Subject: Robot arm for our part-handling cells

Hello,

We build small cells that load and inspect turned parts. Operators work right beside them, without a fence. For these cells we need a six-axis collaborative robot arm, standing on its own pedestal and fitted with a parallel gripper. We expect to sell 1,500 a year.

The arm must carry 5 kg at 850 mm from its base axis. The 5 kg counts gripper and part together, with their common centre up to 100 mm beyond the tool face. Our heaviest part is 2.5 kg and 30 mm wide where it is held. Each joint should reach 180°/s and turn a full turn either way. Repeatability should be ±0.1 mm. One person has to lift the arm onto its pedestal, so keep it under 25 kg without pedestal and gripper.

It must stop when it touches someone (ISO 10218-1), and it must not sink down if the power fails. The cells are dusty and get splashed, so the arm needs IP54.

These things are fixed:
- Control cabinet: 48 V DC, 12 A at most, and a two-wire serial bus. A typical cycle should draw 200 W.
- Cell supply: air at 6 bar, and 24 V signals for the gripper.
- Tool face: ISO 9409-1-50-4-M6.
- Arm base: four M8 bolts on a 132 mm circle and two 8 mm dowels on a 120 mm circle, 450 mm above the floor.
- Floor: four M12 anchors in a 210 mm square.

Operators change grippers between batches, without tools. Our service people travel alone with an ordinary tool kit, and must be able to take out any joint on site.

Our own works, a maker of light machinery, will build it. Assembly is by hand, and the budget covers sixteen dedicated forming tools at most. We aim at a works cost of 8,000 euros, without the cabinet.

Regards,
Head of Product, Handling Cells

# The design

## What 5 kg asks of each joint

The links are 425 and 392.25 mm long. The wrist steps out 94.65 mm, and the tool face lies 82.3 mm beyond the last step. With the load's centre 100 mm further out, its lever about wrist 1 is √(94.65² + 182.3²) = 205 mm, and about the shoulder 1.02 m. The arm's own share is estimated.

| Axis | Worst static torque | Joint, lasting / peak |
|---|---|---|
| Base | none from weight | 120 / 150 N m |
| Shoulder | 5 × 9.81 × 1.02 = 50, plus about 55 of arm: 105 N m | 120 / 150 |
| Elbow | 5 × 9.81 × 0.60 = 29, plus about 17: 46 N m | 120 / 150 |
| Wrist 1 | 5 × 9.81 × 0.205 = 10.1, plus about 0.8: 11 N m | 14 / 28 |
| Wrist 2 | 5 × 9.81 × 0.182 = 8.9 N m | 14 / 28 |
| Wrist 3 | 4.9 N m with the load 100 mm off its axis | 14 / 28 |

The torques fall into two groups, which suggests two sizes of joint.

## The main choices

| Choice | Taken | Rejected, and why |
|---|---|---|
| Joint sizes | three large, three small | One size: three large wrists add about 7.4 kg, which makes 25.8 kg. Six sizes: five tools each, 30 against 16 allowed. |
| Reducer | high-torque strain wave, 101:1 | Planetary: 3 arcmin of backlash is 0.7 mm at 850 mm. |
| Housings | die-cast | Milled: each large one starts as a 4.8 kg block (117 × 129 × 117 mm) and ends as a 3.3 mm shell. Six per arm don't fit the cost aim. |
| Brake | sprung pin, held off with 0.7 W | Friction brake: its coil heats a closed housing with several watts, which all joints but the base will have to bear. |
| Air for the hand | outside the arm | Inside: changing a worn hose means parting every joint. |

## Inside a joint

Both sizes share one layout. From the output back come flange, gear, motor, brake, encoders, board and cap. At 180°/s the motor turns at 30 × 101 = 3,030 rpm. The large motor gives 1.7 N m, or 120 N m at the joint with 70% gear efficiency, and so sets the lasting torque. The gears are of the high-torque kind, which bears about 30% more than the plain one: 140 against 108 N m in the large joint, 14 against 11 in the small one. The boards limit the peaks to 150 and 28 N m. A crossed roller bearing in the gear carries the link.

A tube fixed to the output flange runs back through the hollow motor shaft. It turns the absolute encoder's ring and keeps the wires off the fast shaft. Its bore is 14 mm in the large joint and 10 mm in the small one.

The forearm steps back 121.35 mm at the elbow, so that three identical small joints can follow.

## Links that one person can part

Output flanges have keyhole slots. The hexagon screws are preset in the next link, their heads pass through the round ends, and a twist of 12° (15° on small joints) brings the shanks home. An open spanner tightens them through the joint's gap. Head and washer are 3.6 mm high in a gap of 4.2 mm. A PTFE ring that covers the hexagon screws slides back to open the gap, and a rubber lip ring closes it afterwards.

Friction carries the torque. Ten M4 screws at 2.4 N m pull about 3 kN each, and 10 × 3,000 × 0.15 × 0.05 = 225 N m, against 150 at peak. The brake slips at 212 N m, but at 70% gear efficiency a shock from the arm's side must reach 212 / 0.7 = 303 N m to make it slip. The flange would turn first, and one that turns back to its round slot ends lets the arm fall. A locking pin in each keyhole connection must bar the way back. That need is missed so far: how a pin gets in through the gap, what holds it, and where it finds metal between the screw ribs have to be worked out.

The upper arm is an 86 × 3 mm tube with bonded flanges. At 150 N m its thinnest section, 2.5 mm, sees 150,000 / 13,300 = 11 MPa, and about three times that at the pin holes. 6061-T6 bears about 95 MPa in fatigue, so stiffness governs.

## When the power goes

A spring drops a pin between the teeth of a disc on the motor shaft. The disc slips at 2.1 N m, which is 2.1 × 101 = 212 N m at a large joint, so it holds the shoulder's 105 N m. Under a shock it gives way only once locking pins keep the flange from turning first. The small one holds 0.33 × 101 = 33 N m. Before a tooth catches, a large joint can sink 60° / 101 = 0.6° and a small one 0.9°.

In an emergency stop the motors halt the arm first, then the cabinet cuts 48 V and bus. A silent bus also opens a second switch in each brake's supply.

## Wires inside, air outside

Power and bus run from board to board through the hollow shafts. Each set is held on both sides of its joint, so that the twist stays off the crimps. Power wires up to the elbow are AWG16 for 12 A. Beyond it they are AWG22 behind a 5 A fuse.

Air and gripper signals run in a conduit held by five hinged holders. One loop serves base and shoulder, and elbow, wrist 1 and wrist 2 have one each. Wrist 3 needs none, because the tool changer turns in a ring with its own air and signal feed-through.

## Pedestal and hand

The pedestal is a 100 × 5 mm tube welded between a 12 mm foot and a 15 mm top plate. Changer, gripper and valve are bought. The gripper's 250 N are shared by rack and pinion, 125 N per jaw. They are what friction leaves of 188 N from a 20 mm cylinder and 100 N from a closing spring. Without air, the spring alone presses each jaw with about 43 N. At a friction of 0.5 that holds 2 × 43 × 0.5 = 43 N, against the 25 N that a 2.5 kg part weighs. Its pads open to 33 mm, and a vee in each keeps round stems from swivelling.

## Pieces and how they are made

| Pieces | Material | Process | What it asks of the shape |
|---|---|---|---|
| Housings, elbow piece, base plate | aluminium A380 | die casting, then milling | draft, 0.5 mm of stock on seats |
| Caps | PC-ABS | injection moulding | drafted screw wells |
| Lip rings, finger pads | NBR | rubber moulding | simple parting |
| Cap gaskets | foam | die cutting | flat |
| Output and tube flanges, end shields, tubes, tool flange | aluminium 6061-T6 | turning, milling as needed | round |
| Rotor and brake hubs | steel 11SMnPb30 | turning | seats true to the bore |
| Wire tubes; brake pins | C45; 42CrMo4 | turning, hardening, grinding | lead-ins; relief at the collar |
| Brake discs | spring steel | stamping | flat |
| Inner plates | aluminium 6061-T6 | laser cutting, boring | flat |
| Pedestal | steel S235 | cutting, welding | plates and tube |

Gears, motors, bearings, seals, encoders and solenoids are bought.

## Assembly and service

1. Build each joint on the bench: front bearing, stator, gear, rotor, end shield, brake, output flange, sensor plate, board.
2. Bond and pin both arm tubes in a jig that holds their axes parallel.
3. Work outward from the base: preset the screws, thread the wires, twist, tighten, close the gap.
4. Fit the caps, then the hand, then the holders and hoses.

With a cap off, the board is open, and a knob on the solenoid frees the brake by hand.

## Check against the brief

| Target | Verdict |
|---|---|
| 5 kg with the gripper, centre at 100 mm | To be tested: by estimated masses, the shoulder needs 105 N m, and hoses and holders, about 0.7 kg at 0.6 m, add 0.7 × 9.81 × 0.6 = 4. That makes 109 of its lasting 120 N m, and wrist 1 needs 11 of its 14. Plain gears would bear 108 and 11, and leave nothing for the hoses. The friction brakes will draw on the shoulder's last 11 N m, and their weight has to be worked out. |
| 850 mm | Met: 918 mm with the tool down and the wrist at shoulder height. 850 mm holds with the tool face about 130 to 780 mm above the floor. |
| 2.5 kg part, 30 mm wide | Met: 33 mm opening. Held 141 mm out, it asks about 9 of wrist 1's 14 N m. |
| 180°/s | To be tested. Lifting the full load so fast takes 109 × 3.14 / 0.7 = 489 W at the shoulder motor's shaft, of the cabinet's 576 W. Motor and board losses come on top. How far the joints, the shoulder included, must then slow down has to be worked out. |
| Full turn either way | Missed: the elbow has ±145°. At about ±160° the wrist would meet the shoulder and could catch a hand, so the controller stops it 15° earlier, which leaves 392 × 0.262 = 103 mm. That holds only while wrist 3 and the gripper are turned away. Turned inward, the finger tips reach √(94.65² + 237²) = 255 mm from wrist 1's axis, which at 145° is only 392 × sin 35° = 225 mm from the upper arm's. So the gripper can still meet the upper arm, the shoulder or the pedestal, and also the forearm when wrist 1 folds it back. The upper arm can meet the pedestal too, and a hand could be caught at each of these places. The controller must stop the arm short of them. How far the upper arm may swing down at each base angle, and how far wrist 1 may fold at each pose of the other joints, has to be worked out. To the buyer: is the travel that remains enough? |
| ±0.1 mm, IP54, contact stop, 200 W | To be tested. Contact is read from motor current. At 180°/s the load of an outstretched arm moves at 1.02 × 3.14 = 3.2 m/s, too fast to strike a person. The speed that keeps a blow within ISO/TS 15066 has to be worked out, and the controller must hold the arm to it. |
| Arm under 25 kg | Met: 18.4 kg, which leaves 6.6 kg for friction brakes and locking pins |
| No sinking at power loss | Missed: it holds, but only after up to 0.6° or 0.9° at each joint, which can add up to about 20 mm at the load of an outstretched arm. The slip under a moving load is to be tested. Every joint but the base needs a sprung friction brake with a hand release instead, whose heat and greater depth have to be worked out. |
| Cabinet, air, tool face, base, floor | Met: 48 V limited to 12 A, RS-485; 6 bar and 24 V for the hand; four M6 on 50 mm; four M8 on 132 mm and two dowels on 120 mm, 450 mm up; anchor holes 210 mm apart |
| Gripper change without tools | Met by an air-released changer |
| Joint removal on site | Met as drawn: spanners and keys free every joint, and must free the locking pins too. Narrow screw clamps hold the hose holder on wrist 2 and the rotation stop on wrist 3, and clear the next housing by 5 mm. Steel ties would have to be cut, and new ones need a tensioning tool. |
| Sixteen tools | Met: fourteen, for 5 castings, 2 caps, 3 rubber parts, 2 gaskets and 2 brake discs |
| 8,000 euros | Not costed: all pieces must be priced at 1,500 arms a year. Shared joints, castings and the lack of torque sensors serve it. |

Trade-offs, some with a risk that stays open:
- A 5 kg part on top of the 1.5 kg hand would, with the hoses, ask about 124 N m of the shoulder, above the lasting 120. At the finger pads, wrist 1 would bear a part of about 4.4 kg, but the hand leaves only 3.5 of the arm's 5 kg.
- The outside loops are large, and bend to a radius of about 45 mm or less near the ends of travel. There they are wear parts. The base and shoulder loop is sensitive to its length and may kink if it is fitted carelessly, so the conduit needs marks for its holders. Its life is to be tested. A hose that fails could drop the part, so the gripper has a spring that holds it without air, and a valve that closes it at rest. Whether the spring also holds a wet part, or one in motion, is to be tested. At rest that takes a friction of 25 / 86 = 0.29; if wet pads give less, the spring must be stronger. If the 24 V fail while the jaws are open, they close, and can pinch fingers. A valve that keeps its last position must replace this one, and its second coil needs a fifth core in the signal cable. What a jaw's 125 N, or 43 N without air, do to a finger has to be worked out.
- The solenoid's pull when hot and the changer's drag are requirements on bought units, and need testing.
- The cap screws' posts leave only 1.3 mm of metal round the M3 thread, and 1.1 mm on small joints. Wider posts would thicken the casting.

The model doesn't show these yet, and all are needed before release: locking pins, friction brakes, the other gripper valve with its core, the conduit's marks and the controller's limits. So is the buyer's answer on travel.

design.py (build123d, millimetres) builds the pieces and their assembly, and ends with product, the parts list, where each made piece names the folder of its shop programs. Its other words: bodies: what moves as one, the first standing still; joins: how the copies of a body hold; joints: a tree, each at 0 in the pose drawn; stops: copies that meet at the end of a range; couples: gears, screws, belts and cables; springs: their two ends; order: each copy with the way it comes from, and how far; show: about six seconds of the product at work; stands: false if it is held, hung or bolted down; mounted: what a wall, door or bench holds; yearly: how many are made in a year; spec: the ratings, loads, sizes and flows of such a product; drives: what moves each axis; tools: tool points with their payload; harnesses: wires and cables with their ends, holds and runs, cut to length; tolerances: datums, sizes and fits that matter, by piece. Part 1 of 4:

FILE: design.py
"""Six-axis collaborative arm, 5 kg at 850 mm, on a pedestal with a parallel gripper."""
import math
from collections import defaultdict
from functools import cache

from build123d import *


# ---------------------------------------------------------------- axes
SHOULDER_HEIGHT, UPPER_ARM, FOREARM, WRIST_OFFSET, TOOL_REACH = 89.2, 425, 392.25, 109.15, 82.3
POSE = {"base": 216, "shoulder": 44, "elbow": 110, "wrist 1": -116, "wrist 2": -90, "wrist 3": -76}
ZERO = {**POSE, "shoulder": 90, "elbow": 0, "wrist 1": -270, "wrist 2": -180}  # the controller's: arm level, wrist hanging, tool sideways
RATIO, SPEED, TRAVEL, PAYLOAD = 101, 180, 360, 5

# ---------------------------------------------------------------- sizes that all joint modules share
PITCH = {2: 0.4, 2.5: 0.45, 3: 0.5, 4: 0.7, 5: 0.8, 6: 1, 8: 1.25}
CLEAR = {2: 2.4, 2.5: 2.9, 3: 3.4, 4: 4.5, 5: 5.5, 6: 6.6, 8: 8.5}
HEAD = {2: (3.8, 1.5), 2.5: (4.5, 2), 3: (5.5, 2.5), 4: (7, 3), 5: (8.5, 4), 6: (10, 5), 8: (13, 6)}  # ISO 4762: head, key
STOCK, DRAFT, LEAD, EASE = 0.5, 1.2, 0.5, 0.3  # machining stock on castings, their draft, lead-in chamfers of long and short seats
SLIP, GLUE, TIGHT = 0.02, 0.03, 0.015  # a side: play of a pilot, bond line, interference
SNUG, PUSH = 0.005, 0.05  # interference a side: a bearing in its seat, a PTFE ring in its recess
STRETCH, RIM_BREAK = 1.01, 0.25  # a rubber ring as fitted to its moulded size; the chamfers of the bright rim beside it
LIP_H, LIP_T, LIP_BEVEL, LIP_LEAN, LIP_SQUEEZE, LIP_ROOM = 1.5, 0.85, 0.35, 0.15, 0.55, 0.4  # that ring's lip, and its land under the sliding ring
GLANDS = {1: (1.3, 0.75), 1.5: (2, 1.15)}  # an O-ring's cord: width and depth of its groove in a face
SHAFT_STEP = 0.25  # a side, from the rear bearing's seat down to the brake hub's
WEB, SNAP_LAND, SNAP_PLAY = 1.2, 1.2, 0.1  # front bearing: the web under it, the land over its snap ring, its end play
SEAL_RAMP = 22  # degrees: DIN 3760 lead-in of the shaft
GASKET, GASKET_GAP, GASKET_LIP = 1.5, 1.1, 0.3  # closed-cell foam, adhesive on the cap's side, clear of the cap's gate
SHIELD_PILOT, SHIELD_T, SHIELD_LIP, SHIELD_RECESS, SHIELD_PAD = 2, 3.5, 1.6, 0.6, 0.4
WAVE_FREE, WAVE_GAP = 2.5, 1.6  # wave springs, free and fitted
WAVE_T = WAVE_GAP + 0.2  # as drawn, their crests stand a little into what they press
STAR_Z, STAR_T, DISC_Z, DISC_T, HUB_H = 1.1, 1, 6.8, 0.6, 7.7  # above the end shield
STAR_FLANGE, MAGNET_FLANGE = 1, 1.2
SHIM_T = 0.5  # chosen from 0.1 to 1.1 with a gauge, so that the sensor stands 0.6 +-0.1 over the code disc
PLATE_Z, PLATE_T, BOARD_POST, BOARD_T = 12, 2.5, 8, 1.6
SENSOR_H, READER_H, RING_T = 3.5, 3, 1.5
READ_GAP, HUB_PLAY, SET_SCREW, SET_Z, SET_ANGLES = 0.5, 0.15, (2, 3), 1.95, (105, 225)
BEARING_FLANGE = (0.75, 0.8)  # of the wire tube's bearing, F6703 or F6701: how far it stands out, thickness
PLATE_DOWEL, DOWEL_SEAT, DOWEL_ANGLES = (3, 20), 3.03, (45, 195)  # they set the inner plate to the end shield
PIN_PLAY, PIN_STROKE, PIN_TAIL, PIN_HEAD, PIN_SOCKET = 0.025, 3, 2.5, (6.5, 2.2), 3.3
PIN_ROOT = 0.5  # radius under the hardened pin's head, and of the grinding relief on its tail
TANG_D, TANG_END, TANG_PLAY, LINK_PIN, LINK_Z = 3, 1.3, 0.25, (1, 6), 3.8  # the plunger's tang hangs on a cross pin, so high over the collar's underside
BACKING_H, BACKING_WALL, BACKING_ARC, BACKING_GAP = 5, 2.5, 32, 1  # the end shield's boss behind the pin's collar
SOLENOID_D, SOLENOID_H, SOLENOID_NOSE, SOLENOID_PITCH, PLUNGER_D = 13, 15, 8, 0.75, 4
RELEASE_ROD, RELEASE_KNOB, RELEASE_GAP = 2, (8, 5), 2
SPRING = {"wire": 0.3, "outer": 5, "active_coils": 6, "free_length": 9.5, "fitted_length": PLATE_Z - 2 * PIN_STROKE - PIN_HEAD[1]}
POST_R, POST_THREAD, CAP_THREAD, CAP_POST_H = 2.8, 5.5, 7, 9  # cast posts for M3 screws
BRAKE_ANGLE, SENSOR_ANGLE, READER_ANGLE, LEAD_ANGLE, WIRE_ANGLE, POWER_ANGLE = 270, 335, 155, 90, 25, 212
SUPPLY_AMPS, WRIST_FUSE = 12, 5  # the control box's current limit at 48 V, and the fuse before the wrists
TIE_HOLE, TIE_LUG, TIE_SADDLE = 2.8, (10, 13), 2.8  # holes for a cable tie; the inner plate's lug under a tie's pillar, and its saddle
GROMMET_HOLE, GROMMET_D, GROMMET_LIP = 10, 13, 1.2  # in the middle of each drive board


class Module:
    """Sizes of a joint module. Its z is the joint's axis, from output to cap; its x is the axis of the side port."""

    def __init__(self, **sizes):
        vars(self).update(sizes)
        self.mouth = -self.out + self.flange_t + self.gap
        self.shoulder = self.gear_z + self.gear_h
        self.floor = self.shoulder + self.floor_t
        self.boss_top = self.floor + self.boss_h
        self.hub_z = self.boss_top - SNAP_LAND - SNAP_PLAY - self.snap[2]
        self.front_z = self.hub_z - self.bearing[2]
        self.seal_z = self.front_z - WEB - self.seal[2]
        self.boss_foot = self.seal_z - LEAD
        self.web_r = self.bearing[1] / 2 - 1.25
        self.ledge_r = self.gear_r - 16.2
        self.park = self.mouth + self.gap + 3
        self.stack_z = self.boss_top + 1
        self.coil_top = self.stack_z + self.stack + self.coil
        self.sleeve_top = self.coil_top + 1 + SHIELD_PILOT
        self.deck = self.sleeve_top + SHIELD_T
        self.rear_z = self.deck - SHIELD_LIP - WAVE_GAP - self.bearing[2]
        self.plate_z = self.deck + PLATE_Z
        self.plate_top = self.plate_z + PLATE_T
        self.ring_z = self.plate_top + READER_H + READ_GAP
        self.tube_top = self.ring_z + 1
        self.board_z = self.plate_top + BOARD_POST
        self.shaft_r = self.bearing[0] / 2
        self.step_r = self.shaft_r - SHAFT_STEP
        self.tip_r = self.pin_r - self.pin_d / 2 - 0.75
        self.backing = (self.tip_r + BACKING_GAP, self.pin_r + self.collar_d / 2 + BACKING_WALL)
        self.band_r = self.gear_r + 0.75
        self.tube_bearing = (2 * self.tube_r, 2 * self.tube_r + 6, 4)
        self.tie_r = self.stator_r - 0.5


LARGE = Module(
    name="Large", out=65.2, port=70.65, r=58.5, port_r=57.5, wall=3.3, blend=9, rim_z=37.5, rim_slant=21.5,
    cap_z=63, cap_slant=6, cap_r=54, cap_x=2.5, crown=6, cap_lip=4, cap_wall=2.4, cap_screw_r=50, cap_post_r=3, cap_ribs={},
    cap_screws={45: (54.5, 10), 135: (26.5, 30), 225: (26.5, 30), 315: (54.5, 10)},  # angle: top of its post, length
    post_angles=(60, 180, 300),  # pillars of the end shield, the plate and the board
    screw=4, screws=10, screw_len=12, screw_r=50, hex_af=7, hex_h=2.8, washer=(8, 0.8), keyhole=9, twist=12,
    flange_t=4, bright=2.5, gap=4.2, pilot_r=46, pilot_h=2.5, rib_r=3.6, port_in=25,
    gear="25", gear_z=-58, gear_h=34, gear_r=55, gear_screws=12, gear_screw_r=51, gear_screw_len=30, race_r=43,
    spline_r=42.5, spline_h=10, spline_screws=16, spline_screw_r=38.5, spline_screw_len=20, pitch_r=31.5,
    floor_t=6.5, sleeve_t=4, seal=(30, 37, 4), bearing=(25, 37, 7), bearing_no=6805, tube_r=8.5, tube_wall=1.5,
    gear_ring=(90, 1.5), flange_ring=(66, 1.5),  # O-rings inside the gear's two screw circles: bore, cord
    boss_r=24, boss_h=6, snap=(38, 2.3, 1.5), abutment_r=13.5,  # snap ring: groove, width, thickness
    stator_r=42.5, bore_r=28, stack=16, coil=6, magnet_r=23.5, shield_r=52, post_r=47.5, board_r=47, board_post_r=39,
    hub_r=16, clip=(30.3, 1.5), star_r=24, teeth=6, tooth_root=10, pin_r=37, pin_d=6, collar_d=12, disc_r=28, ring_r=20,
    rated=120, peak=150, motor="1.7 N m 540 W", amps=10, bundle=4,  # the motor gives 120 N m lasting, the gear bears 140
    waves=4, clutch_strip=0.8, clutch=400, slip=2.1, preload_strip=0.45, preload=55,  # N, N m at a friction of 0.15
    grams={"flexspline": 170, "output bearing outer": 520, "output bearing inner": 370, "circular spline": 180,
           "wave generator": 230, "stator": 490, "magnet ring": 80})
SMALL = Module(
    name="Small", out=47.5, port=47.15, r=37.7, port_r=37.1, wall=2.7, blend=7, rim_z=27.5, rim_slant=20,
    cap_z=56, cap_slant=3, cap_r=35, cap_x=1.2, crown=7, cap_lip=3, cap_wall=2, cap_screw_r=31, cap_post_r=POST_R,
    cap_ribs={115: (21, 39, 24, 1.1), 180: (13, 44, 18, 2.2), 245: (21, 39, 24, 1.1)},  # on the skirt; angle: from, to, degrees wide, lean
    cap_screws={60: (39, 16), 180: (23.5, 30), 300: (39, 16)},
    post_angles=(0, 120, 240),
    screw=3, screws=8, screw_len=10, screw_r=30.5, hex_af=5.5, hex_h=2, washer=(6, 0.5), keyhole=7, twist=15,
    flange_t=3, bright=2, gap=4, pilot_r=27.3, pilot_h=2, rib_r=2.9, port_in=16,
    gear="14", gear_z=-42.5, gear_h=23.5, gear_r=35, gear_screws=8, gear_screw_r=32, gear_screw_len=20, race_r=26,
    spline_r=25, spline_h=8.5, spline_screws=8, spline_screw_r=22, spline_screw_len=16, pitch_r=18,
    floor_t=5.5, sleeve_t=3, seal=(20, 26, 4), bearing=(17, 26, 5), bearing_no=6803, tube_r=6, tube_wall=1,
    gear_ring=(55, 1), flange_ring=(36.5, 1),
    boss_r=15, boss_h=4, snap=(26.8, 1.75, 1.2), abutment_r=9.2,
    stator_r=27, bore_r=16, stack=10, coil=4, magnet_r=12.5, shield_r=34, post_r=29.5, board_r=31, board_post_r=24.2,
    hub_r=11, clip=(21, 1.2), star_r=16, teeth=4, tooth_root=7, pin_r=24, pin_d=4, collar_d=9, disc_r=18, ring_r=13,
    rated=14, peak=28, motor="0.3 N m 90 W", amps=2, bundle=2.4,  # the gear sets the lasting torque, the board the peak
    waves=3, clutch_strip=0.5, clutch=90, slip=0.33, preload_strip=0.35, preload=25,
    grams={"flexspline": 55, "output bearing outer": 150, "output bearing inner": 90, "circular spline": 55,
           "wave generator": 70, "stator": 135, "magnet ring": 20})

# ---------------------------------------------------------------- links
BASE_R, BASE_H, BASE_RIM, BASE_SLOPE, BASE_FLOOR, BASE_WALL = 74.5, SHOULDER_HEIGHT - LARGE.out, 7, 16, 4, 3.5
BASE_SEAT, BASE_SEAT_W = 8, 26  # each bolt stands in a recess of the sloping rim
EARTH_AT, EARTH_BOSS, EARTH_THREAD = (12, -26), (10, 13.5), 9  # the earth lug's boss: across, height
BASE_BOLT_R, BASE_BOLTS, BASE_DOWELS, BASE_TURN = 66, (45, 135, 225, 315), (90, 270), 228
BASE_DOWEL_R, BASE_DOWEL_DEPTH, BASE_DOWEL_SEAT, BASE_DOWEL_SLOT, BASE_DOWEL_CORE = 60, 6, 8.02, 1, 10.5
INLET_X, INLET_Z, INLET_D, INLET_PITCH, INLET_W, INLET_DEPTH = 59, 13.5, 12, 1, 22, 12
UPPER_R, UPPER_WALL, UPPER_SCREWS = 43, 3, 14
UPPER_FLANGE_T, UPPER_COLLAR, UPPER_SPIGOT, UPPER_BORE_R, UPPER_SEAT = 7, 11, 20, 37.5, 4.5
UPPER_PINS, UPPER_DOWEL = (0, 180), (3, 8)  # pins through tube and spigot; the dowel that clocks a flange on its port
TUBE_SEAT, TUBE_BOND, TUBE_PIN, TUBE_PIN_AT = 0.5, 0.06, (3, 6), 6  # a tube's end: bored out by, bond line, pin, its place
UPPER_LEN = UPPER_ARM - 2 * (LARGE.port + UPPER_COLLAR)
ELBOW_STEP = LARGE.port + LARGE.out + SMALL.out + SMALL.port - WRIST_OFFSET
ELBOW_FACE, ELBOW_DOME, ELBOW_BALL, ELBOW_TAPER, ELBOW_WALL = ELBOW_STEP - LARGE.out, 2, 44, 16, 4
NECK_R, NECK_END, NECK_SEAT, NECK_BORE_R = 40.5, 78, 58, 36
FORE_R, FORE_WALL, FORE_COLLAR, FORE_SPIGOT = 37.5, 2.5, 2, 16
UPPER_SEAT_R, FORE_SEAT_R = UPPER_R - UPPER_WALL + TUBE_SEAT, FORE_R - FORE_WALL + TUBE_SEAT
FORE_LEDGE = 0.5  # carries the rubber ring's second edge
FORE_RING = SMALL.flange_t + SMALL.gap + FORE_COLLAR
FORE_LEN = FOREARM - SMALL.port - FORE_RING - NECK_SEAT
TOOL_LEN, TOOL_R, TOOL_ROOM, TOOL_STEP = TOOL_REACH - SMALL.out, 37.5, 22, 6.5
ISO_FACE_R, ISO_CIRCLE_R, ISO_RECESS_R, ISO_DEPTH, ISO_BOLTS = 31.5, 25, 15.75, 6.2, (45, 135, 225, 315)  # ISO 9409-1-50-4-M6
ISO_THREAD, TOOL_POST_THREAD = 9, 6.5
ISO_SINK = 6.8  # countersinks of the five holes
TOOL_SOCKET_Z, TOOL_FLAT = 9, 36
SOCKET_HOLE, SOCKET_SCREWS, SOCKET_SEAT, SOCKET_THREAD = 8.2, [(0, -7), (0, 7)], 1.5, 5.2
TOOL_TIE_HOLES = [(-8, y) for y in (-3, 3)]
TOOL_BOARD_R, TOOL_POST_R, TOOL_POSTS, TOOL_POST = 25, 20.5, (90, 270), 5
TOOL_NETS = ["AI2", "AI3", "DI1", "DI0", "+24V", "DO1", "DO0", "GND"]  # pins 1 to 8 of the M8 socket

# ---------------------------------------------------------------- pedestal, hand and cable guide
STAND_H, FOOT_W, FOOT_T, FOOT_HOLES = 450, 260, 12, 210
COLUMN_R, COLUMN_WALL, COLUMN_OFFSET, COLUMN_TURN, TOP_R, TOP_T = 50, 5, 80, 294, 82, 15
ADAPTER_T, CHANGER_R, MASTER_H, TOOL_SIDE_H = 13, 37, 18, 15
SWIVEL_R, SWIVEL_Z, SWIVEL_H, SWIVEL_LIP, SWIVEL_PLAY = 32, ADAPTER_T + 1, 15, 1.5, 0.05  # the changer turns in a ring that takes the hose
LUG_X, LUG_Y, LUG_TOP = (-25, 14), -53, -3  # on that ring; it holds the brushes and the release valve
EAR_ANGLE, EAR_R, EAR_W = 118, 45, 16
INLET_GLAND = (17, 10, 12, 6)  # across, length, thread and its length
GLAND_ANGLE, GLAND_R, GLAND_Z, GLAND_RISE, GLAND_BOSS = 172, 43, 11, 12, 20  # its seat, at the back of the ring
RELEASE_ANGLE, VENT_ANGLE, AIR_ANGLE, SIGNAL_BLOCK = -12, 20, 95, (30, 20, 14)
FITTING_D, FITTING_AXIS, FITTING_LEN, PORT_DEPTH = 8.5, 8, 13, 4.5  # push-in elbow M5 for a 4 mm hose
STOP_PIN, STOP_AT, STOP_BOSS, STOP_ARM, STOP_DEPTH = 7, (-19, 47), (-34, -18), (16, 5), 10  # keeps the ring from turning
STOP_SADDLE, STOP_HOOK, STOP_ROOT = 90, (90, 195), 1.5  # its arc on the neck, its hook's angles on the barrel, its pin's fillet
HAND_PLATE, HAND_SEAT, HAND_SCREWS = (106, 60, 10), 5.5, [(x, y) for x in (-45, 45) for y in (-20, 20)]
GRIPPER, VALVE = (100, 56, 42), (26, 62, 44)
JAW, JAW_X, JAW_SHUT, JAW_OPEN = (28, 18, 12), 29, 12, 4
RACK, PINION_R = (50, 4, 5), 5
FINGER_FOOT, FINGER_T, FINGER_LEN, FINGER_TIP, FINGER_HOLES = 7, 8, 56, 5, (1.5, 9.5)
PAD_LEN, PAD_T, PAD_SUNK, PAD_LEDGE, PAD_VEE = 24, 3.5, 1.2, 2, (120, 1.8)  # rubber pad; its vee: angle, depth
PAD_Z = FINGER_LEN - PAD_LEDGE - PAD_LEN
HAND_Z = ADAPTER_T + MASTER_H + TOOL_SIDE_H
JAW_Z = HAND_Z + HAND_PLATE[2] + GRIPPER[2]
GUIDE_D, HOSE_D = 31, 17
BAND_T, BAND_W, BAND_LOCK = 0.8, 12, -50  # a tube's clamp band, and the angle from its holder to its bolt
NECK_BAND_W, NECK_BAND_X = 4.6, SMALL.port - 0.5  # screw clamp round the neck of a wrist housing
SPLIT = 1  # between a holder and its lid


class Holder:
    """A split eye on a tube: along the tube, angle round it and distance from its axis; swivel about that radius, tilt outward."""

    def __init__(self, r, x, angle, reach, swivel, tilt, d=GUIDE_D, wall=5.5, width=24):
        self.r, self.d, self.half, self.width, self.reach = r, d, d / 2 + wall, width, reach
        self.seat = Pos(x, 0, 0) * Rot(0, 90, 0) * Rot(0, 0, angle)
        self.eye = Pos(reach, 0, 0) * Rot(-swivel, 0, 0) * Rot(0, tilt, 0)
        self.knuckle_r = 0.7 * wall
        self.band_z, self.band_w = (0, BAND_W) if d == GUIDE_D else (NECK_BAND_X - x, NECK_BAND_W)


HOLDERS = {"Column": Holder(COLUMN_R, 48, 124, 95, 30, -13),
           "Shoulder": Holder(UPPER_R, 102, 258, 90, 5, 3),
           "Elbow": Holder(UPPER_R, 322, 267, 92, 77, -28),
           "Forearm": Holder(FORE_R, 303, 1, 82, 142, 14),
           "Wrist": Holder(SMALL.port_r, 40, 106, 64, 111, 9, HOSE_D, 2.5, 12)}

FOOT = (Align.CENTER, Align.CENTER, Align.MIN)
HANG = (Align.CENTER, Align.CENTER, Align.MAX)


# ================================================================ sketches and cutters
def tan(angle):
    return math.tan(math.radians(angle))


def polar(r, angle):
    return r * math.cos(math.radians(angle)), r * math.sin(math.radians(angle))


def circle(r, angles, start=0):
    """Points on a circle: at the angles listed, or so many evenly spaced."""
    if isinstance(angles, int):
        angles = [360 * k / angles for k in range(angles)]
    return [polar(r, start + a) for a in angles]


def level(points, z):
    return [(x, y, z) for x, y in points]


def section(*points):
    """Half section of a round piece, as (radius, z)."""
    with BuildSketch(Plane.XZ) as sketch:
        with BuildLine():
            Polyline(*points, close=True)
        make_face()
    return sketch.sketch


def band(r0, r1, z0, z1):
    return section((r0, z0), (r1, z0), (r1, z1), (r0, z1))


def turned(sketch):
    with BuildPart() as part:
        revolve(sketch, Axis.Z)
    return part.part


def drill_depth(d, depth):
    return depth + 2 * PITCH[d]


@cache
def tapped(d, depth):
    """A blind tapped hole from z = 0 down, with the tap drill's run-out."""
    core, end = round(d - PITCH[d], 2) / 2, drill_depth(d, depth)
    return turned(section((0, 0), (d / 2, 0), (d / 2, -depth), (core, -depth), (core, -end), (0, -end - core * tan(20))))


def slanted(z, slant, x=0):
    return Plane(Pos(x, 0, z) * Rot(0, -slant, 0))


def oval(r, z, slant, x=0):
    """Where a slanted plane cuts a cylinder."""
    with BuildSketch(slanted(z, slant, x)) as sketch:
        Ellipse(r / math.cos(math.radians(slant)), r)
    return sketch.sketch


def rib(r0, r1, half, z0, z1):
    """A round-nosed rib along x that narrows to its half width at z1."""
    with BuildPart() as part:
        with BuildSketch(Plane.XY.offset(z0)):
            with Locations(((r0 + r1) / 2, 0)):
                SlotCenterToCenter(r1 - r0, 2 * (half + (z1 - z0) * tan(DRAFT)))
        extrude(amount=z1 - z0, taper=DRAFT)
    return part.part


def crossing(part):
    """The edges in which two round bodies meet."""
    return [e for e in part.edges() if e.geom_type not in (GeomType.LINE, GeomType.CIRCLE)]


def wire_mouth(part):
    """Both edges of the narrowest bore, which the wires pass."""
    return part.edges().filter_by(GeomType.CIRCLE).group_by(SortBy.RADIUS)[0].sort_by(Axis.Z)


def port_face(m):
    return Pos(m.port, 0, 0) * Rot(0, 90, 0)


def mouth_chamfer(r, z, size):
    """Lead-in of a bore that opens upward at z or, with a negative size, downward."""
    return section((r - 1, z - size), (r, z - size), (r + abs(size), z), (r - 1, z))


def gland(ring, z, inward):
    """The groove of an O-ring in the face at z: it is squeezed by a quarter, and fills four fifths at most."""
    width, depth = GLANDS[ring[1]]
    return band(ring[0] / 2, ring[0] / 2 + width, z, z + inward * depth)


def screw_rib(m, z0, z1):
    """Takes a connection screw; its nose carries the stock from which the pilot is bored."""
    return rib(m.pilot_r - STOCK + m.rib_r, m.r, m.rib_r, z0, z1)


@cache
def pilot_bore(m):
    depth = m.pilot_h + 0.5
    return turned(section((0, 0), (m.pilot_r + EASE, 0), (m.pilot_r, -EASE), (m.pilot_r, -depth), (0, -depth)))


def port_dowels(screws):
    """Angles of a port's dowels; a connection that is twisted home is clocked by the ends of its tracks instead."""
    return [180 / screws] if screws == UPPER_SCREWS else []


def port_thread(m):
    return m.screw_len - m.flange_t + 1


def keyholes(m):
    """Slotted tracks: the preset screw heads pass the round ends, and a twist brings the shanks home."""
    with BuildSketch() as sketch:
        for k in range(m.screws):
            start = 360 * k / m.screws
            SlotArc(Edge.make_circle(m.screw_r, start_angle=start, end_angle=start + m.twist), CLEAR[m.screw])
        with Locations(circle(m.screw_r, m.screws, m.twist)):
            Circle(m.keyhole / 2)
    return sketch.sketch


# ================================================================ joint housing and cap
@cache
def cap_posts(m):
    """They stand out of the slanted rim, and give the drill a flat start."""
    foot = m.cap_post_r - 0.05
    with BuildPart() as posts:
        with Locations([(*polar(m.cap_screw_r, a), top) for a, (top, _) in m.cap_screws.items()]):
            Cone(foot, foot - CAP_POST_H * tan(DRAFT), CAP_POST_H, align=HANG)
    return posts.part


@cache
def housing_skin(m):
    with BuildPart() as skin:
        with Locations(Rot(0, 0, 180)):
            Cylinder(m.r, 3 * m.out)
        with Locations(Rot(0, 90, 0)):
            Cylinder(m.port_r, 2 * m.port, align=FOOT)
        fillet(crossing(skin), m.blend)
        split(bisect_by=Plane.XY.offset(m.mouth - STOCK))
        split(bisect_by=Plane.YZ.offset(m.port + STOCK), keep=Keep.BOTTOM)
        split(bisect_by=slanted(m.rim_z, m.rim_slant), keep=Keep.BOTTOM)
        add(cap_posts(m))
    return skin.part


@cache
def motor_hull(m):
    """The drafted inside of the housing's wall, from the floor up."""
    top, r = m.cap_z + 5, m.r - m.wall
    low, high = (r + (z - m.rim_z) * tan(0.8) for z in (m.floor, top))
    return turned(section((0, m.floor), (low, m.floor), (high, top), (0, top)))


@cache
def motor_room(m):
    """As cast from the cap end: stator sleeve, bearing hub, and the posts of end shield and cap."""
    seat, sleeve, hub, lip = m.stator_r - STOCK, m.stator_r + m.sleeve_t, m.boss_r, m.web_r - STOCK
    lean, brim = (m.sleeve_top - m.floor) * tan(1), m.sleeve_top - SHIELD_PAD
    with BuildPart() as room:
        add(motor_hull(m))
        revolve(section((seat - lean - 0.3, m.floor), (sleeve, m.floor), (sleeve - lean, brim),
                        (seat, brim)), Axis.Z, mode=Mode.SUBTRACT)
        revolve(section((0, m.floor), (hub + 0.5, m.floor), (hub, m.boss_top), (0, m.boss_top)), Axis.Z, mode=Mode.SUBTRACT)
        race, web = m.bearing[1] / 2 - STOCK, m.front_z - WEB - STOCK
        revolve(section((0, web), (lip - 0.2, web), (lip, m.front_z + STOCK), (race - 0.4, m.front_z + STOCK),
                        (race, m.boss_top), (0, m.boss_top)), Axis.Z)
        with Locations([Rot(0, 0, a) for a in m.post_angles + (tuple(m.cap_screws) if m is LARGE else ())]):
            add(rib(m.post_r, m.r, POST_R, m.floor - 1, brim), mode=Mode.SUBTRACT)
        with Locations(level(circle(m.post_r, m.post_angles), brim)):
            Cone(POST_R - 0.1, POST_R - 0.2, SHIELD_PAD + STOCK, align=FOOT, mode=Mode.SUBTRACT)
        for angle, (top, _) in m.cap_screws.items():
            with Locations(Rot(0, 0, angle)):
                add(rib(m.cap_screw_r, m.r, m.cap_post_r, m.floor - 1, top + 1), mode=Mode.SUBTRACT)
    return room.part


@cache
def gear_room(m):
    """As cast from the output end, round the boss of the shaft seal."""
    r, z0, z1 = m.gear_r - STOCK, m.mouth - 1, m.shoulder - STOCK
    seal, web = m.seal[1] / 2, m.front_z - WEB - STOCK
    return turned(section((0, z0), (r + 0.2, z0), (r + 0.2 - (z1 - z0) * tan(DRAFT), z1), (seal + 2.6, z1), (seal + 2.2, m.boss_foot),
                          (seal - STOCK, m.boss_foot), (seal - STOCK - 0.3, web), (0, web)))


@cache
def port_room(m, screws):
    """As cast from the side port, with a rib for each screw."""
    r, depth = m.port_r - m.wall, m.port - m.port_in
    with BuildPart() as star:
        revolve(section((0, 1), (r, 1), (r - depth * tan(DRAFT), -depth), (0, -depth)), Axis.Z)
        with PolarLocations(0, screws):
            add(screw_rib(m, -depth - 1, 2), mode=Mode.SUBTRACT)
        for angle in port_dowels(screws):
            add(rib(m.screw_r, m.r, POST_R, -depth - 1, 2), rotation=(0, 0, angle), mode=Mode.SUBTRACT)
    with BuildPart() as room:
        add(port_face(m) * star.part)
        sleeve = m.stator_r + m.sleeve_t + 0.2
        with Locations(Rot(0, 0, 180)):
            add(turned(section((0, -m.out), (m.r, -m.out), (m.r, m.floor - 1), (m.r - m.wall - 1, m.floor + 0.3),
                               (sleeve, m.floor + 0.8), (sleeve, m.sleeve_top), (0, m.sleeve_top + 1))), mode=Mode.SUBTRACT)
    return room.part


@cache
def port_core(m, screws):
    with BuildPart() as core:
        add(port_room(m, screws))
        add(motor_hull(m), mode=Mode.SUBTRACT)
    return core.part


@cache
def make_housing(m, screws):
    with BuildPart() as housing:
        add(housing_skin(m))
        for room in (gear_room(m), port_core(m, screws), motor_room(m)):
            add(room, mode=Mode.SUBTRACT)
        split(bisect_by=Plane.XY.offset(m.mouth))
        split(bisect_by=Plane.YZ.offset(m.port), keep=Keep.BOTTOM)
        # gear seat, and the recess into which the sliding ring is pushed back
        seat, race, seal, stator = m.gear_r + SLIP / 2, m.bearing[1] / 2 - SNUG, m.seal[1] / 2, m.stator_r + GLUE
        revolve(section((m.ledge_r, m.mouth), (m.band_r, m.mouth), (m.band_r, m.park), (seat, m.park), (seat, m.shoulder),
                        (m.ledge_r, m.shoulder)), Axis.Z, mode=Mode.SUBTRACT)
        revolve(gland(m.gear_ring, m.shoulder, 1), Axis.Z, mode=Mode.SUBTRACT)
        # seal seat, the web's bore, bearing seat with the groove of its snap ring, stator seat
        for r, z0, z1 in ((seal, m.boss_foot, m.front_z - WEB), (m.web_r, m.seal_z, m.front_z), (race, m.front_z, m.boss_top),
                          (m.snap[0] / 2, m.hub_z, m.boss_top - SNAP_LAND), (stator, m.stack_z, m.sleeve_top + 1)):
            revolve(band(0, r, z0, z1), Axis.Z, mode=Mode.SUBTRACT)
        for lead_in in ((m.band_r, m.mouth, -EASE), (seat, m.park, -LEAD), (seal, m.boss_foot, -LEAD), (race, m.boss_top, EASE),
                        (stator, m.sleeve_top - SHIELD_PAD, EASE)):
            revolve(mouth_chamfer(*lead_in), Axis.Z, mode=Mode.SUBTRACT)
        with Locations(level(circle(m.post_r, m.post_angles), m.sleeve_top)):  # spot-faced pads of the end shield
            Cylinder(3, 1, align=FOOT, mode=Mode.SUBTRACT)
            add(tapped(3, POST_THREAD), mode=Mode.SUBTRACT)
        with Locations([Pos(x, y, m.shoulder) * Rot(180, 0, 0) for x, y in circle(m.gear_screw_r, m.gear_screws)]):
            add(tapped(m.screw, m.floor_t + 1.5), mode=Mode.SUBTRACT)
        with Locations([(*polar(m.cap_screw_r, a), top) for a, (top, _) in m.cap_screws.items()]):
            add(tapped(3, CAP_THREAD), mode=Mode.SUBTRACT)
        with Locations(port_face(m)):
            add(pilot_bore(m), mode=Mode.SUBTRACT)
            with Locations(circle(m.screw_r, screws)):
                add(tapped(m.screw, port_thread(m)), mode=Mode.SUBTRACT)
            for point in circle(m.screw_r, port_dowels(screws)):
                with Locations(point):
                    Hole(DOWEL_SEAT / 2, UPPER_DOWEL[1] / 2 + 1)
    return housing.part


@cache
def cap_dome(m, wall=0):
    """The cap's outside or, with a wall, the room in it."""
    with BuildPart() as dome:
        loft([oval(m.r - wall, m.rim_z + GASKET_GAP - 1, m.rim_slant),
              oval(m.cap_r - wall, m.cap_z - wall, m.cap_slant, m.cap_x)], ruled=True)
        fillet(dome.faces().filter_by(GeomType.PLANE).sort_by(Axis.Z)[-1].edges(), m.crown - wall)
        if not wall:
            loft([oval(m.r + 0.9, m.rim_z + GASKET_GAP - 1.5, m.rim_slant),
                  oval(m.r + 0.5, m.rim_z + GASKET_GAP + m.cap_lip, m.rim_slant)], ruled=True)
        split(bisect_by=slanted(m.rim_z + GASKET_GAP, m.rim_slant))
    return dome.part


def cap_seats(m):
    """Each cap screw: x, y, the top of its post and the face under its head."""
    return [(*polar(m.cap_screw_r, a), top, top + length - 5) for a, (top, length) in m.cap_screws.items()]


@cache
def cap_outside(m):
    with BuildPart() as outside:
        add(cap_dome(m))
        for angle, (foot, top, width, lean) in m.cap_ribs.items():
            skirt = section((m.r - 4, foot), (m.r + 0.5, foot), (m.r - lean, top), (m.r - 4, top + 1))
            revolve(Rot(0, 0, angle - width / 2) * skirt, Axis.Z, width)
        split(bisect_by=slanted(m.rim_z + GASKET_GAP, m.rim_slant))
        for angle, (x, y, _, seat) in zip(m.cap_screws, cap_seats(m)):
            if m is LARGE or x < 0:  # wells near the skirt open outward
                with Locations(Rot(0, 0, angle) * Rot(180, 0, 0)):
                    add(rib(m.cap_screw_r, m.r, 3.1, -seat - 12, -seat), mode=Mode.SUBTRACT)
            else:
                with Locations((x, y, seat)):
                    Cone(3.1, 3.5, 12, align=FOOT, mode=Mode.SUBTRACT)
    return outside.part


@cache
def cap_inside(m):
    with BuildPart() as inside:
        add(cap_dome(m, m.cap_wall))
        for angle, (x, y, top, seat) in zip(m.cap_screws, cap_seats(m)):
            with Locations(Rot(0, 0, angle) * Rot(180, 0, 0)):
                add(rib(m.cap_screw_r, m.r, 4.4 - (seat - top) * tan(DRAFT), -m.cap_z - 8, -top), mode=Mode.SUBTRACT)
            with Locations((x, y, top)):
                Cone(CLEAR[3] / 2 + (seat - top) * tan(0.7), CLEAR[3] / 2, seat - top, align=FOOT)
    return inside.part


@cache
def make_cap(m):
    with BuildPart() as cap:
        add(cap_outside(m))
        add(cap_inside(m), mode=Mode.SUBTRACT)
    return cap.part


@cache
def make_cap_gasket(m):
    stretch = 1 / math.cos(math.radians(m.rim_slant))
    with BuildPart() as gasket:
        with BuildSketch():
            inner, outer = m.r - m.wall + 0.4, m.r + GASKET_LIP
            Ellipse(outer * stretch, outer)
            Ellipse(inner * stretch, inner, mode=Mode.SUBTRACT)
        extrude(amount=GASKET)
    return gasket.part


# ================================================================ joint module: output side
def bright_rim(m, z):
    r, top = m.port_r, z + m.bright
    return (r - RIM_BREAK, z), (r, z + RIM_BREAK), (r, top - RIM_BREAK), (r - RIM_BREAK, top)


@cache
def make_output_flange(m):
    face, top, spigot = -m.out, -m.out + m.flange_t, m.pilot_r - SLIP
    foot, register, bore = face - m.pilot_h, m.spline_r + SLIP, m.tube_r - m.tube_wall
    dish, land = m.spline_screw_r - m.screw - 1.5, m.band_r - LIP_ROOM
    with BuildPart() as flange:
        revolve(section((bore, face), (dish - m.pilot_h, face), (dish, foot), (spigot - LEAD, foot), (spigot, foot + LEAD),
                        (spigot, face), *bright_rim(m, face), (land, face + m.bright),
                        (land, top), (register + 1.4, top), (register + 1.4, m.gear_z + 2),
                        (register + 0.3, m.gear_z + 2), (register, m.gear_z + 1.7), (register, m.gear_z),
                        (m.tube_r + LEAD, m.gear_z), (m.tube_r + SLIP, m.gear_z - LEAD), (m.tube_r + SLIP, face + 1.5),
                        (bore, face + 1.5)), Axis.Z)
        fillet(wire_mouth(flange)[0], 1.2)
        revolve(gland(m.flange_ring, m.gear_z, -1), Axis.Z, mode=Mode.SUBTRACT)
        extrude(Plane.XY.offset(face) * keyholes(m), m.flange_t, dir=(0, 0, 1), mode=Mode.SUBTRACT)
        with Locations(level(circle(m.screw_r, m.screws, m.twist), foot)):
            Cylinder(m.keyhole / 2, m.pilot_h, align=FOOT, mode=Mode.SUBTRACT)
        with Locations(level(circle(m.spline_screw_r, m.spline_screws), spline_seat(m))):
            Cylinder(m.screw + 0.1, 10, align=HANG, mode=Mode.SUBTRACT)
            Cylinder(CLEAR[m.screw] / 2, 10, align=FOOT, mode=Mode.SUBTRACT)
        with Locations((*grease_hole(m), m.gear_z)):
            Cylinder(1.5, 12, align=HANG, mode=Mode.SUBTRACT)
    return flange.part


def spline_seat(m):
    return -m.out - m.pilot_h + m.screw


def grease_hole(m):
    return polar(m.pitch_r * 2 / 3, 180 / m.spline_screws)


def tube_foot(m):
    return 1.5 - m.out


@cache
def make_wire_tube(m, stock=0):
    """Brings the output's turn back to the absolute encoder, and keeps the wires off the motor shaft. It is hard and plunge ground for the seal's lip."""
    bore, r, length = m.tube_r - m.tube_wall, m.tube_r + stock, m.tube_top - tube_foot(m)
    end, ramp = m.tube_r - EASE, LEAD * (1 + stock / EASE)
    with BuildPart() as tube:
        revolve(section((bore, 0), (end, 0), (r, ramp), (r, length - ramp), (end, length), (bore, length)), Axis.Z)
    return tube.part


@cache
def make_sliding_ring(m):
    """Stands on the output flange. Pushed back over the heads of the gear screws, it opens the whole gap to a spanner."""
    bore, r, top = m.gear_screw_r + HEAD[m.screw][0] / 2 + 0.25, m.band_r + PUSH, m.gap + 2
    with BuildPart() as ring:
        revolve(section((bore, 0), (r, 0), (r, top - LEAD), (r - EASE, top), (bore, top)), Axis.Z)
    return ring.part


def flat_ring_width(m):
    return m.flange_t - m.bright + m.gap + LIP_SQUEEZE


def flat_ring_radii(m):
    """Bore and outside of the lip's root, as moulded; stretched, that root lies over the edge of the flange's land."""
    bore = round(m.band_r / STRETCH, 1)
    return bore, m.port_r - RIM_BREAK - (m.band_r + PUSH - bore)


def flat_ring_inside(m):
    """From the lip's tip to the top of the bore."""
    bore, root = flat_ring_radii(m)
    return [(root - LIP_LEAN - LIP_T, 0), (root - LIP_T, LIP_H), (bore, LIP_H), (bore, flat_ring_width(m))]


@cache
def make_flat_ring(m):
    """As moulded. Stretched on, it grips the sliding ring and bears on the housing, and its greased lip wipes the output flange.

    The lip leans inward, so that its squeeze of 0.55 +-0.3 lays it further onto the land.
    """
    r, root = m.port_r, flat_ring_radii(m)[1]
    with BuildPart() as ring:
        revolve(section(*flat_ring_inside(m), (r, flat_ring_width(m)), (r, LIP_H), (root, LIP_H),
                        (root - LIP_LEAN, LIP_BEVEL), (root - LIP_LEAN - LIP_BEVEL, 0)), Axis.Z)
    return ring.part


# ================================================================ joint module: hat-type strain wave gear, bought
def race(m, side):
    """The vee of the crossed rollers: a groove in the outer (1) ring, and on the inner (-1) ring a ridge that fills it."""
    z, size, r = (m.gear_z + m.spline_h + m.shoulder - 3) / 2, m.screw - 0.5, m.race_r + side * 0.02
    return [(r, z - size), (r + size, z), (r, z + size)]


@cache
def make_flexspline(m):
    cup, z = m.pitch_r - 1, m.shoulder
    with BuildPart() as spline:
        revolve(section((cup, m.gear_z + 0.5), (m.pitch_r - 0.1, m.gear_z + 0.5), (m.pitch_r - 0.1, m.gear_z + m.spline_h),
                        (cup + 0.5, m.gear_z + m.spline_h + 1), (cup + 0.5, z - 2), (m.race_r + 1, z - 2), (m.race_r + 1, z - 3),
                        (m.gear_r, z - 3), (m.gear_r, z - LEAD), (m.gear_r - LEAD, z), (m.race_r + 1, z), (m.race_r + 1, z - 1.4),
                        (cup, z - 1.4)), Axis.Z)
        with Locations(level(circle(m.gear_screw_r, m.gear_screws), z)):
            Hole(CLEAR[m.screw] / 2, 4)
    return spline.part


@cache
def make_output_bearing_outer(m):
    z0, z1, vee = m.gear_z + m.spline_h, m.shoulder - 3, race(m, 1)
    with BuildPart() as ring:
        revolve(section((vee[0][0], z0), *vee, (vee[0][0], z1), (m.gear_r, z1), (m.gear_r, z0)), Axis.Z)
        with Locations(level(circle(m.gear_screw_r, m.gear_screws), z1)):
            Hole(CLEAR[m.screw] / 2, m.gear_h)
    return ring.part


@cache
def make_output_bearing_inner(m):
    z0, z1, vee = m.gear_z + m.spline_h, m.shoulder - 3.5, race(m, -1)
    with BuildPart() as ring:
        revolve(section((vee[0][0], z0), *vee, (vee[0][0], z1), (m.pitch_r + 0.7, z1), (m.pitch_r + 0.7, z0)), Axis.Z)
        with Locations(level(circle(m.spline_screw_r, m.spline_screws), z0)):
            Cylinder(m.screw / 2, 2.5 * m.screw, align=FOOT, mode=Mode.SUBTRACT)
    return ring.part


@cache
def make_circular_spline(m):
    with BuildPart() as spline:
        revolve(band(m.pitch_r + 0.1, m.spline_r, m.gear_z, m.gear_z + m.spline_h), Axis.Z)
        chamfer(spline.edges().group_by(Axis.Z)[0].sort_by(SortBy.RADIUS)[-1], LEAD)
        with Locations(level(circle(m.spline_screw_r, m.spline_screws), m.gear_z + m.spline_h)):
            Hole(CLEAR[m.screw] / 2, m.gear_h)
    return spline.part


def tube_seal(m):
    return 2 * m.tube_r, 2 * m.tube_r + 6, 3


@cache
def make_wave_generator(m):
    """Cam with its thin bearing, on the hollow input shaft, which steps down behind the rear bearing."""
    z0, z1, top, bore = m.gear_z + 1, m.gear_z + m.spline_h - 1, m.deck + HUB_H, m.tube_r + 1
    cam, seal, land = m.pitch_r - 1.1, tube_seal(m)[1] / 2, m.seal[0] / 2
    ramp, step = m.front_z - (land - m.abutment_r) / tan(SEAL_RAMP), m.rear_z + m.bearing[2]
    with BuildPart() as cam_shaft:
        revolve(section((seal, z0), (cam, z0), (cam, z1), (cam - 1, z1), (cam - 1, z1 - 1), (cam - 4, z1 - 1), (cam - 4, z1),
                        (land + 2, z1), (land, z1 + 2), (land, ramp), (m.abutment_r, m.front_z), (m.shaft_r, m.front_z),
                        (m.shaft_r, step - LEAD), (m.step_r, step), (m.step_r, top - LEAD), (m.step_r - EASE, top),
                        (bore, top), (bore, z0 + 3), (seal, z0 + 3)), Axis.Z)
    return cam_shaft.part


# ================================================================ joint module: motor
@cache
def make_stator(m):
    z0, z1, r0, r1 = m.stack_z, m.stack_z + m.stack, m.bore_r + 1, m.stator_r - 1.6
    with BuildPart() as stator:
        revolve(band(r0, r1, z0 - m.coil, z1 + m.coil), Axis.Z)
        chamfer(stator.edges().filter_by(GeomType.CIRCLE), 1)
        revolve(band(m.bore_r, m.stator_r, z0, z1), Axis.Z)
    return stator.part


@cache
def make_magnet_ring(m):
    with BuildPart() as ring:
        revolve(band(m.magnet_r, m.bore_r - 0.5, m.stack_z, m.stack_z + m.stack), Axis.Z)
    return ring.part


def inner_ring_r(bearing):
    return (bearing[0] + 0.32 * (bearing[1] - bearing[0])) / 2


@cache
def make_rotor_hub(m):
    """Carries the magnets and spaces the two inner rings. It slides onto the shaft and is bonded: 0.2 MPa of shear at peak torque."""
    bore, nose, seat, top = m.shaft_r + SLIP, round(inner_ring_r(m.bearing) - 0.05, 1), m.magnet_r - GLUE, m.stack_z + m.stack
    with BuildPart() as hub:
        revolve(section((bore + 0.3, m.hub_z), (nose, m.hub_z), (nose, m.stack_z), (seat - LEAD, m.stack_z),
                        (seat, m.stack_z + LEAD), (seat, top), (m.magnet_r + 1, top), (m.magnet_r + 1, top + MAGNET_FLANGE),
                        (nose, top + MAGNET_FLANGE), (nose, m.rear_z), (bore + 0.3, m.rear_z), (bore, m.rear_z - LEAD),
                        (bore, m.hub_z + LEAD)), Axis.Z)
    return hub.part


def shield_notches(m):
    """Open slots in the end shield as angle, radius of the round end's centre, width."""
    return [*((a, m.cap_screw_r, 10) for a in m.cap_screws), (LEAD_ANGLE, m.stator_r - 4, 10), (WIRE_ANGLE, m.stator_r + 7, 10)]


def notch(angle, r, width):
    with BuildSketch() as sketch:
        SlotCenterPoint(polar(r + 15, angle), polar(r, angle), width)
    return sketch.sketch


def shield_pilot_r(m):
    return m.stator_r + GLUE - SLIP / 2


@cache
def make_end_shield(m):
    """Its boss wraps two thirds of the brake pin's collar, and takes a tooth's blow at the height at which it strikes."""
    recess, low = m.hub_r + 3.5, m.deck - SHIELD_RECESS
    seat, pilot, lip, foot = m.bearing[1] / 2, shield_pilot_r(m), m.deck - SHIELD_LIP, m.sleeve_top - SHIELD_PILOT
    with BuildPart() as shield:
        revolve(section((seat + 0.3, m.rear_z), (seat + 2.5, m.rear_z), (seat + 2.5, foot), (pilot - EASE, foot),
                        (pilot, foot + EASE), (pilot, m.sleeve_top), (m.shield_r, m.sleeve_top), (m.shield_r, m.deck),
                        (recess, m.deck), (recess, low), (seat - 2, low), (seat - 2, lip), (seat, lip), (seat, m.rear_z + 0.3)), Axis.Z)
        revolve(Rot(0, 0, BRAKE_ANGLE - BACKING_ARC / 2) * band(*m.backing, m.deck, m.deck + BACKING_H), Axis.Z, BACKING_ARC)
        for slot in shield_notches(m):
            extrude(notch(*slot), m.deck, dir=(0, 0, 1), mode=Mode.SUBTRACT)
        with Locations(level(circle(m.post_r, m.post_angles), m.deck)):
            Hole(CLEAR[3] / 2, 8)
        with Locations((*polar(m.pin_r, BRAKE_ANGLE), m.deck)):
            Hole(m.pin_d / 2, 8)
            Cylinder(m.collar_d / 2, BACKING_H, align=FOOT, mode=Mode.SUBTRACT)
        with Locations(level(circle(m.pin_r, DOWEL_ANGLES), m.deck)):
            Hole(PLATE_DOWEL[0] / 2, 8)
    return shield.part


# ================================================================ joint module: pin brake and encoders
CLIP_Z = STAR_Z + STAR_T + WAVE_GAP

@cache
def make_brake_hub(m):
    """Carries the brake disc and the motor's code disc; z = 0 is the top of the end shield. The groove is DIN 471."""
    bore, nose, foot = m.step_r - TIGHT, round(inner_ring_r(m.bearing) - 0.05, 1), -SHIELD_LIP - WAVE_GAP
    groove, over, seat, under = m.clip[0] / 2, CLIP_Z + m.clip[1], m.shaft_r + 1.5 - SLIP / 2, STAR_Z - STAR_FLANGE
    with BuildPart() as hub:
        revolve(section((bore + 0.3, foot), (nose, foot), (nose, under), (m.hub_r + 2.5, under), (m.hub_r + 2.5, STAR_Z),
                        (m.hub_r, STAR_Z), (m.hub_r, CLIP_Z - 0.1), (groove, CLIP_Z - 0.1), (groove, over), (m.hub_r, over),
                        (m.hub_r, DISC_Z), (seat, DISC_Z), (seat, HUB_H), (bore, HUB_H), (bore, foot + LEAD)), Axis.Z)
    return hub.part


@cache
def make_brake_disc(m):
    """A light star with tapered teeth: the pin stops only this, and the rotor slips on."""
    root, tip = m.star_r - 2, m.tip_r
    with BuildPart() as disc:
        with BuildSketch() as star:
            with PolarLocations(0, m.teeth, BRAKE_ANGLE + 180 / m.teeth):
                Polygon((root, -m.tooth_root / 2), (tip, -2), (tip, 2), (root, m.tooth_root / 2), align=None)
            fillet([v for v in star.vertices() if math.hypot(v.X, v.Y) > tip], 0.8)
            Circle(m.star_r)
            fillet([v for v in star.vertices() if abs(math.hypot(v.X, v.Y) - m.star_r) < 0.01 and abs(v.Y) > 0.01], 1.5)
            Circle(m.hub_r + 0.15, mode=Mode.SUBTRACT)
        extrude(amount=STAR_T)
    return disc.part


@cache
def make_wave_washer(r0, r1, strip, waves):
    """One open turn of flat wire."""
    rises = [(WAVE_T - strip) * (1 + math.sin(k * math.pi / 6)) / 2 for k in range(12 * waves)]
    with BuildPart() as washer:
        loft([Rot(0, 0, 30 * k / waves) * band(r0, r1, z, z + strip) for k, z in enumerate(rises)])
    return washer.part


@cache
def make_snap_ring(r0, r1, thickness, gap):
    with BuildPart() as ring:
        with BuildSketch():
            Circle(r1)
            Circle(r0, mode=Mode.SUBTRACT)
            with Locations((r0, 0)):
                Rectangle(10, gap, mode=Mode.SUBTRACT)
        extrude(amount=thickness)
    return ring.part


def make_shaft_ring(m):
    return make_snap_ring(m.clip[0] / 2, m.clip[0] / 2 + 3, m.clip[1], 2)


def make_bore_ring(m):
    groove, width, thickness = m.snap
    return make_snap_ring(groove / 2 - width, groove / 2, thickness, 5)


@cache
def make_brake_pin(m, stock=0):
    """Drawn lifted; z = 0 is the underside of the collar, which drops between the disc's teeth when power is lost.

    Tail and collar run in the end shield with a tenth of the play that the plunger has in the head, so no blow reaches the solenoid.
    Both are ground, and harder than the disc, so that a tooth raises no burr that would jam them.
    """
    tail, collar, head, socket = m.pin_d / 2 - PIN_PLAY + stock, m.collar_d / 2 - PIN_PLAY + stock, PIN_HEAD[0] / 2, TANG_D / 2 + TANG_PLAY
    foot, top, ground, ramp = -PIN_STROKE - PIN_TAIL, PIN_STROKE + PIN_HEAD[1], tail - stock, LEAD * (1 + stock / EASE)
    with BuildPart() as pin:
        with BuildSketch(Plane.XZ) as half:
            Polygon((0, foot), (ground - EASE, foot), (tail, foot + ramp), (tail, 0), (collar, 0), (collar, PIN_STROKE), (head, PIN_STROKE),
                    (head, top), (socket, top), (socket, top - PIN_SOCKET), (0, top - PIN_SOCKET), align=None)
            fillet(half.vertices().sort_by_distance((head, PIN_STROKE))[0], PIN_ROOT)
            SlotCenterPoint((collar, -PIN_ROOT), (ground, -PIN_ROOT), 2 * PIN_ROOT, mode=Mode.SUBTRACT)
        revolve(axis=Axis.Z)
        with Locations(Pos(0, 0, LINK_Z) * Rot(0, 90, 0)):
            Hole(LINK_PIN[0] / 2)
    return pin.part


@cache
def make_brake_spring():
    with BuildPart() as spring:
        revolve(band(SPRING["outer"] / 2 - SPRING["wire"], SPRING["outer"] / 2, 0, SPRING["fitted_length"]), Axis.Z)
    return spring.part


@cache
def make_solenoid():
    """Tubular pull solenoid; z = 0 is the shoulder over its threaded nose."""
    bore, rod = PLUNGER_D / 2 + 0.05, RELEASE_ROD / 2 + 0.05
    with BuildPart() as case:
        revolve(section((bore, -PLATE_T), (SOLENOID_NOSE / 2, -PLATE_T), (SOLENOID_NOSE / 2, 0), (SOLENOID_D / 2, 0),
                        (SOLENOID_D / 2, SOLENOID_H), (rod, SOLENOID_H), (rod, SOLENOID_H - 4), (bore, SOLENOID_H - 4)), Axis.Z)
    return case.part


@cache
def make_solenoid_plunger():
    """With the cap off, a pull on the knob of its tail rod frees the brake by hand."""
    link, knob = PIN_STROKE + LINK_Z - PLATE_Z - PLATE_T, SOLENOID_H + PIN_STROKE + RELEASE_GAP
    foot, neck = link - TANG_END, 1 - PLATE_T - SPRING["fitted_length"]
    with BuildPart() as plunger:
        revolve(section((0, foot), (TANG_D / 2 - EASE, foot), (TANG_D / 2, foot + EASE), (TANG_D / 2, neck), (PLUNGER_D / 2, neck),
                        (PLUNGER_D / 2, SOLENOID_H - 4), (0, SOLENOID_H - 4)), Axis.Z)
        with Locations(Pos(0, 0, link + TANG_PLAY) * Rot(0, 90, 0)):
            Hole(LINK_PIN[0] / 2 + TANG_PLAY)
        Cylinder(RELEASE_ROD / 2, knob, align=FOOT)
        rim, top = RELEASE_KNOB[0] / 2, knob + RELEASE_KNOB[1]
        revolve(section((0, knob), (rim / 2, knob), (rim / 2, top - 2.5), (rim, top - 1.5), (rim, top), (0, top)), Axis.Z)
    return plunger.part


@cache
def make_code_disc(m):
    with BuildPart() as disc:
        revolve(band(m.shaft_r + 1.5, m.disc_r, 0, DISC_T), Axis.Z)
    return disc.part


HEAD_HOLES = [(4, -5.5), (4, 5.5)]  # screws of an encoder's reading head, from the rim of its disc or ring
HEAD_TAIL = 7


def head_foot(hole):
    with BuildSketch() as sketch:
        with Locations((HEAD_HOLES[0][0], 0)):
            RectangleRounded(2 * (HEAD_TAIL - HEAD_HOLES[0][0]), 17, 2)
        with Locations(HEAD_HOLES):
            Circle(hole / 2, mode=Mode.SUBTRACT)
    return sketch.sketch


@cache
def make_reading_head(height, hole):
    with BuildPart() as head:
        extrude(head_foot(hole), height)
        Box(6, 7, height, align=FOOT)
    return head.part


@cache
def make_encoder_shim():
    with BuildPart() as shim:
        extrude(head_foot(CLEAR[2.5]), SHIM_T)
    return shim.part


def sensor_place(m):
    return Rot(0, 0, SENSOR_ANGLE) * Pos(m.disc_r - 1, 0, 0)


def reader_place(m):
    return Rot(0, 0, READER_ANGLE) * Pos(m.ring_r, 0, 0)


def head_holes(place):
    return [tuple((place * Pos(x, y)).position)[:2] for x, y in HEAD_HOLES]


def encoder_collar_r(m):
    return m.tube_r + SET_SCREW[1] + 0.2


def set_screw_places(m):
    return [Rot(0, 0, a) * Pos(m.tube_r + SET_SCREW[1], 0, SET_Z) * Rot(0, 90, 0) for a in SET_ANGLES]


@cache
def make_encoder_hub(m):
    """z = 0 is the top of the inner plate. Two set screws hold it where a feeler sets the reading gap; it shuts the tube's bearing in."""
    bore, seat, mouth = m.tube_r + SLIP / 2, m.tube_r + 1.5 - SLIP / 2, m.tube_r - m.tube_wall
    nose, collar, ledge = m.tube_r + 0.9, encoder_collar_r(m), READER_H + READ_GAP
    roof, top = ledge + RING_T, ledge + RING_T + 1
    with BuildPart() as hub:
        revolve(section((bore + EASE, HUB_PLAY), (nose, HUB_PLAY), (nose, 0.4), (collar, 0.4), (collar, ledge), (seat, ledge),
                        (seat, top - EASE), (seat - EASE, top), (mouth, top), (mouth, roof), (bore, roof), (bore, EASE + HUB_PLAY)), Axis.Z)
        fillet(wire_mouth(hub)[-1], 0.8)
        with Locations(set_screw_places(m)):
            Hole(SET_SCREW[0] / 2, SET_SCREW[1] + 1)
    return hub.part


@cache
def make_encoder_ring(m):
    with BuildPart() as ring:
        revolve(band(m.tube_r + 1.5, m.ring_r, 0, RING_T), Axis.Z)
    return ring.part


def board_pillars(m):
    """Three take the board's screws; the fourth props it at the port's plugs, and their wires are tied to it."""
    return [*circle(m.board_post_r, m.post_angles), polar(m.tie_r, WIRE_ANGLE)]


def flange_recess_r(m):
    return m.tube_bearing[1] / 2 + BEARING_FLANGE[0] + 0.25


def plate_notches(m):
    return [*((a, m.cap_screw_r, 11) for a in m.cap_screws), (LEAD_ANGLE, m.stator_r + 2, 10), (WIRE_ANGLE, m.tie_r + TIE_SADDLE + 4, 8)]


@cache
def make_inner_plate(m):
    """Carries solenoid, reading heads, board and the wire tube's bearing, whose flange lies on a ledge and keeps it off the motor shaft."""
    seat, ledge = m.tube_bearing[1] / 2 - SNUG, PLATE_T - BEARING_FLANGE[1]
    with BuildPart() as plate:
        with BuildSketch():
            Circle(m.stator_r)
            for a in m.post_angles:
                SlotCenterPoint(polar(m.post_r - 6, a), polar(m.post_r, a), 6.4)
            with Locations(polar(m.pin_r, BRAKE_ANGLE)):
                Circle(SOLENOID_D / 2 + 1)
            with Locations(circle(m.pin_r, DOWEL_ANGLES)[1]):
                Circle(5)
            with Locations(polar(m.tie_r, WIRE_ANGLE)):
                RectangleRounded(*TIE_LUG, 1.5, rotation=WIRE_ANGLE)
            for slot in plate_notches(m):
                add(notch(*slot), mode=Mode.SUBTRACT)
            Circle(seat, mode=Mode.SUBTRACT)
            for d, points in ((CLEAR[3], circle(m.post_r, m.post_angles)), (CLEAR[2.5], head_holes(sensor_place(m))),
                              (2.5, board_pillars(m) + head_holes(reader_place(m))),
                              (SOLENOID_NOSE, [polar(m.pin_r, BRAKE_ANGLE)]), (DOWEL_SEAT, circle(m.pin_r, DOWEL_ANGLES))):
                with Locations(points):
                    Circle(d / 2, mode=Mode.SUBTRACT)
        extrude(amount=PLATE_T)
        revolve(band(0, flange_recess_r(m), ledge, PLATE_T), Axis.Z, mode=Mode.SUBTRACT)
        revolve(mouth_chamfer(seat, ledge, EASE), Axis.Z, mode=Mode.SUBTRACT)
    return plate.part


PEG_D, PEGS = 1.7, [(2.54, -1.25), (2.54, 1.25)]  # pegs of a Nano-Fit header
HEADERS = {"Large": [(*polar(26.5, 350), 170)], "Small": [(*polar(23, 210), 30), (*polar(14, WIRE_ANGLE), WIRE_ANGLE)],
           "Tool": [(0, -11, 180)]}  # place and turn of those headers on each board


def peg_holes(name):
    return [Pos(x, y) * Rot(0, 0, turn) * Pos(peg) for x, y, turn in HEADERS[name] for peg in PEGS]
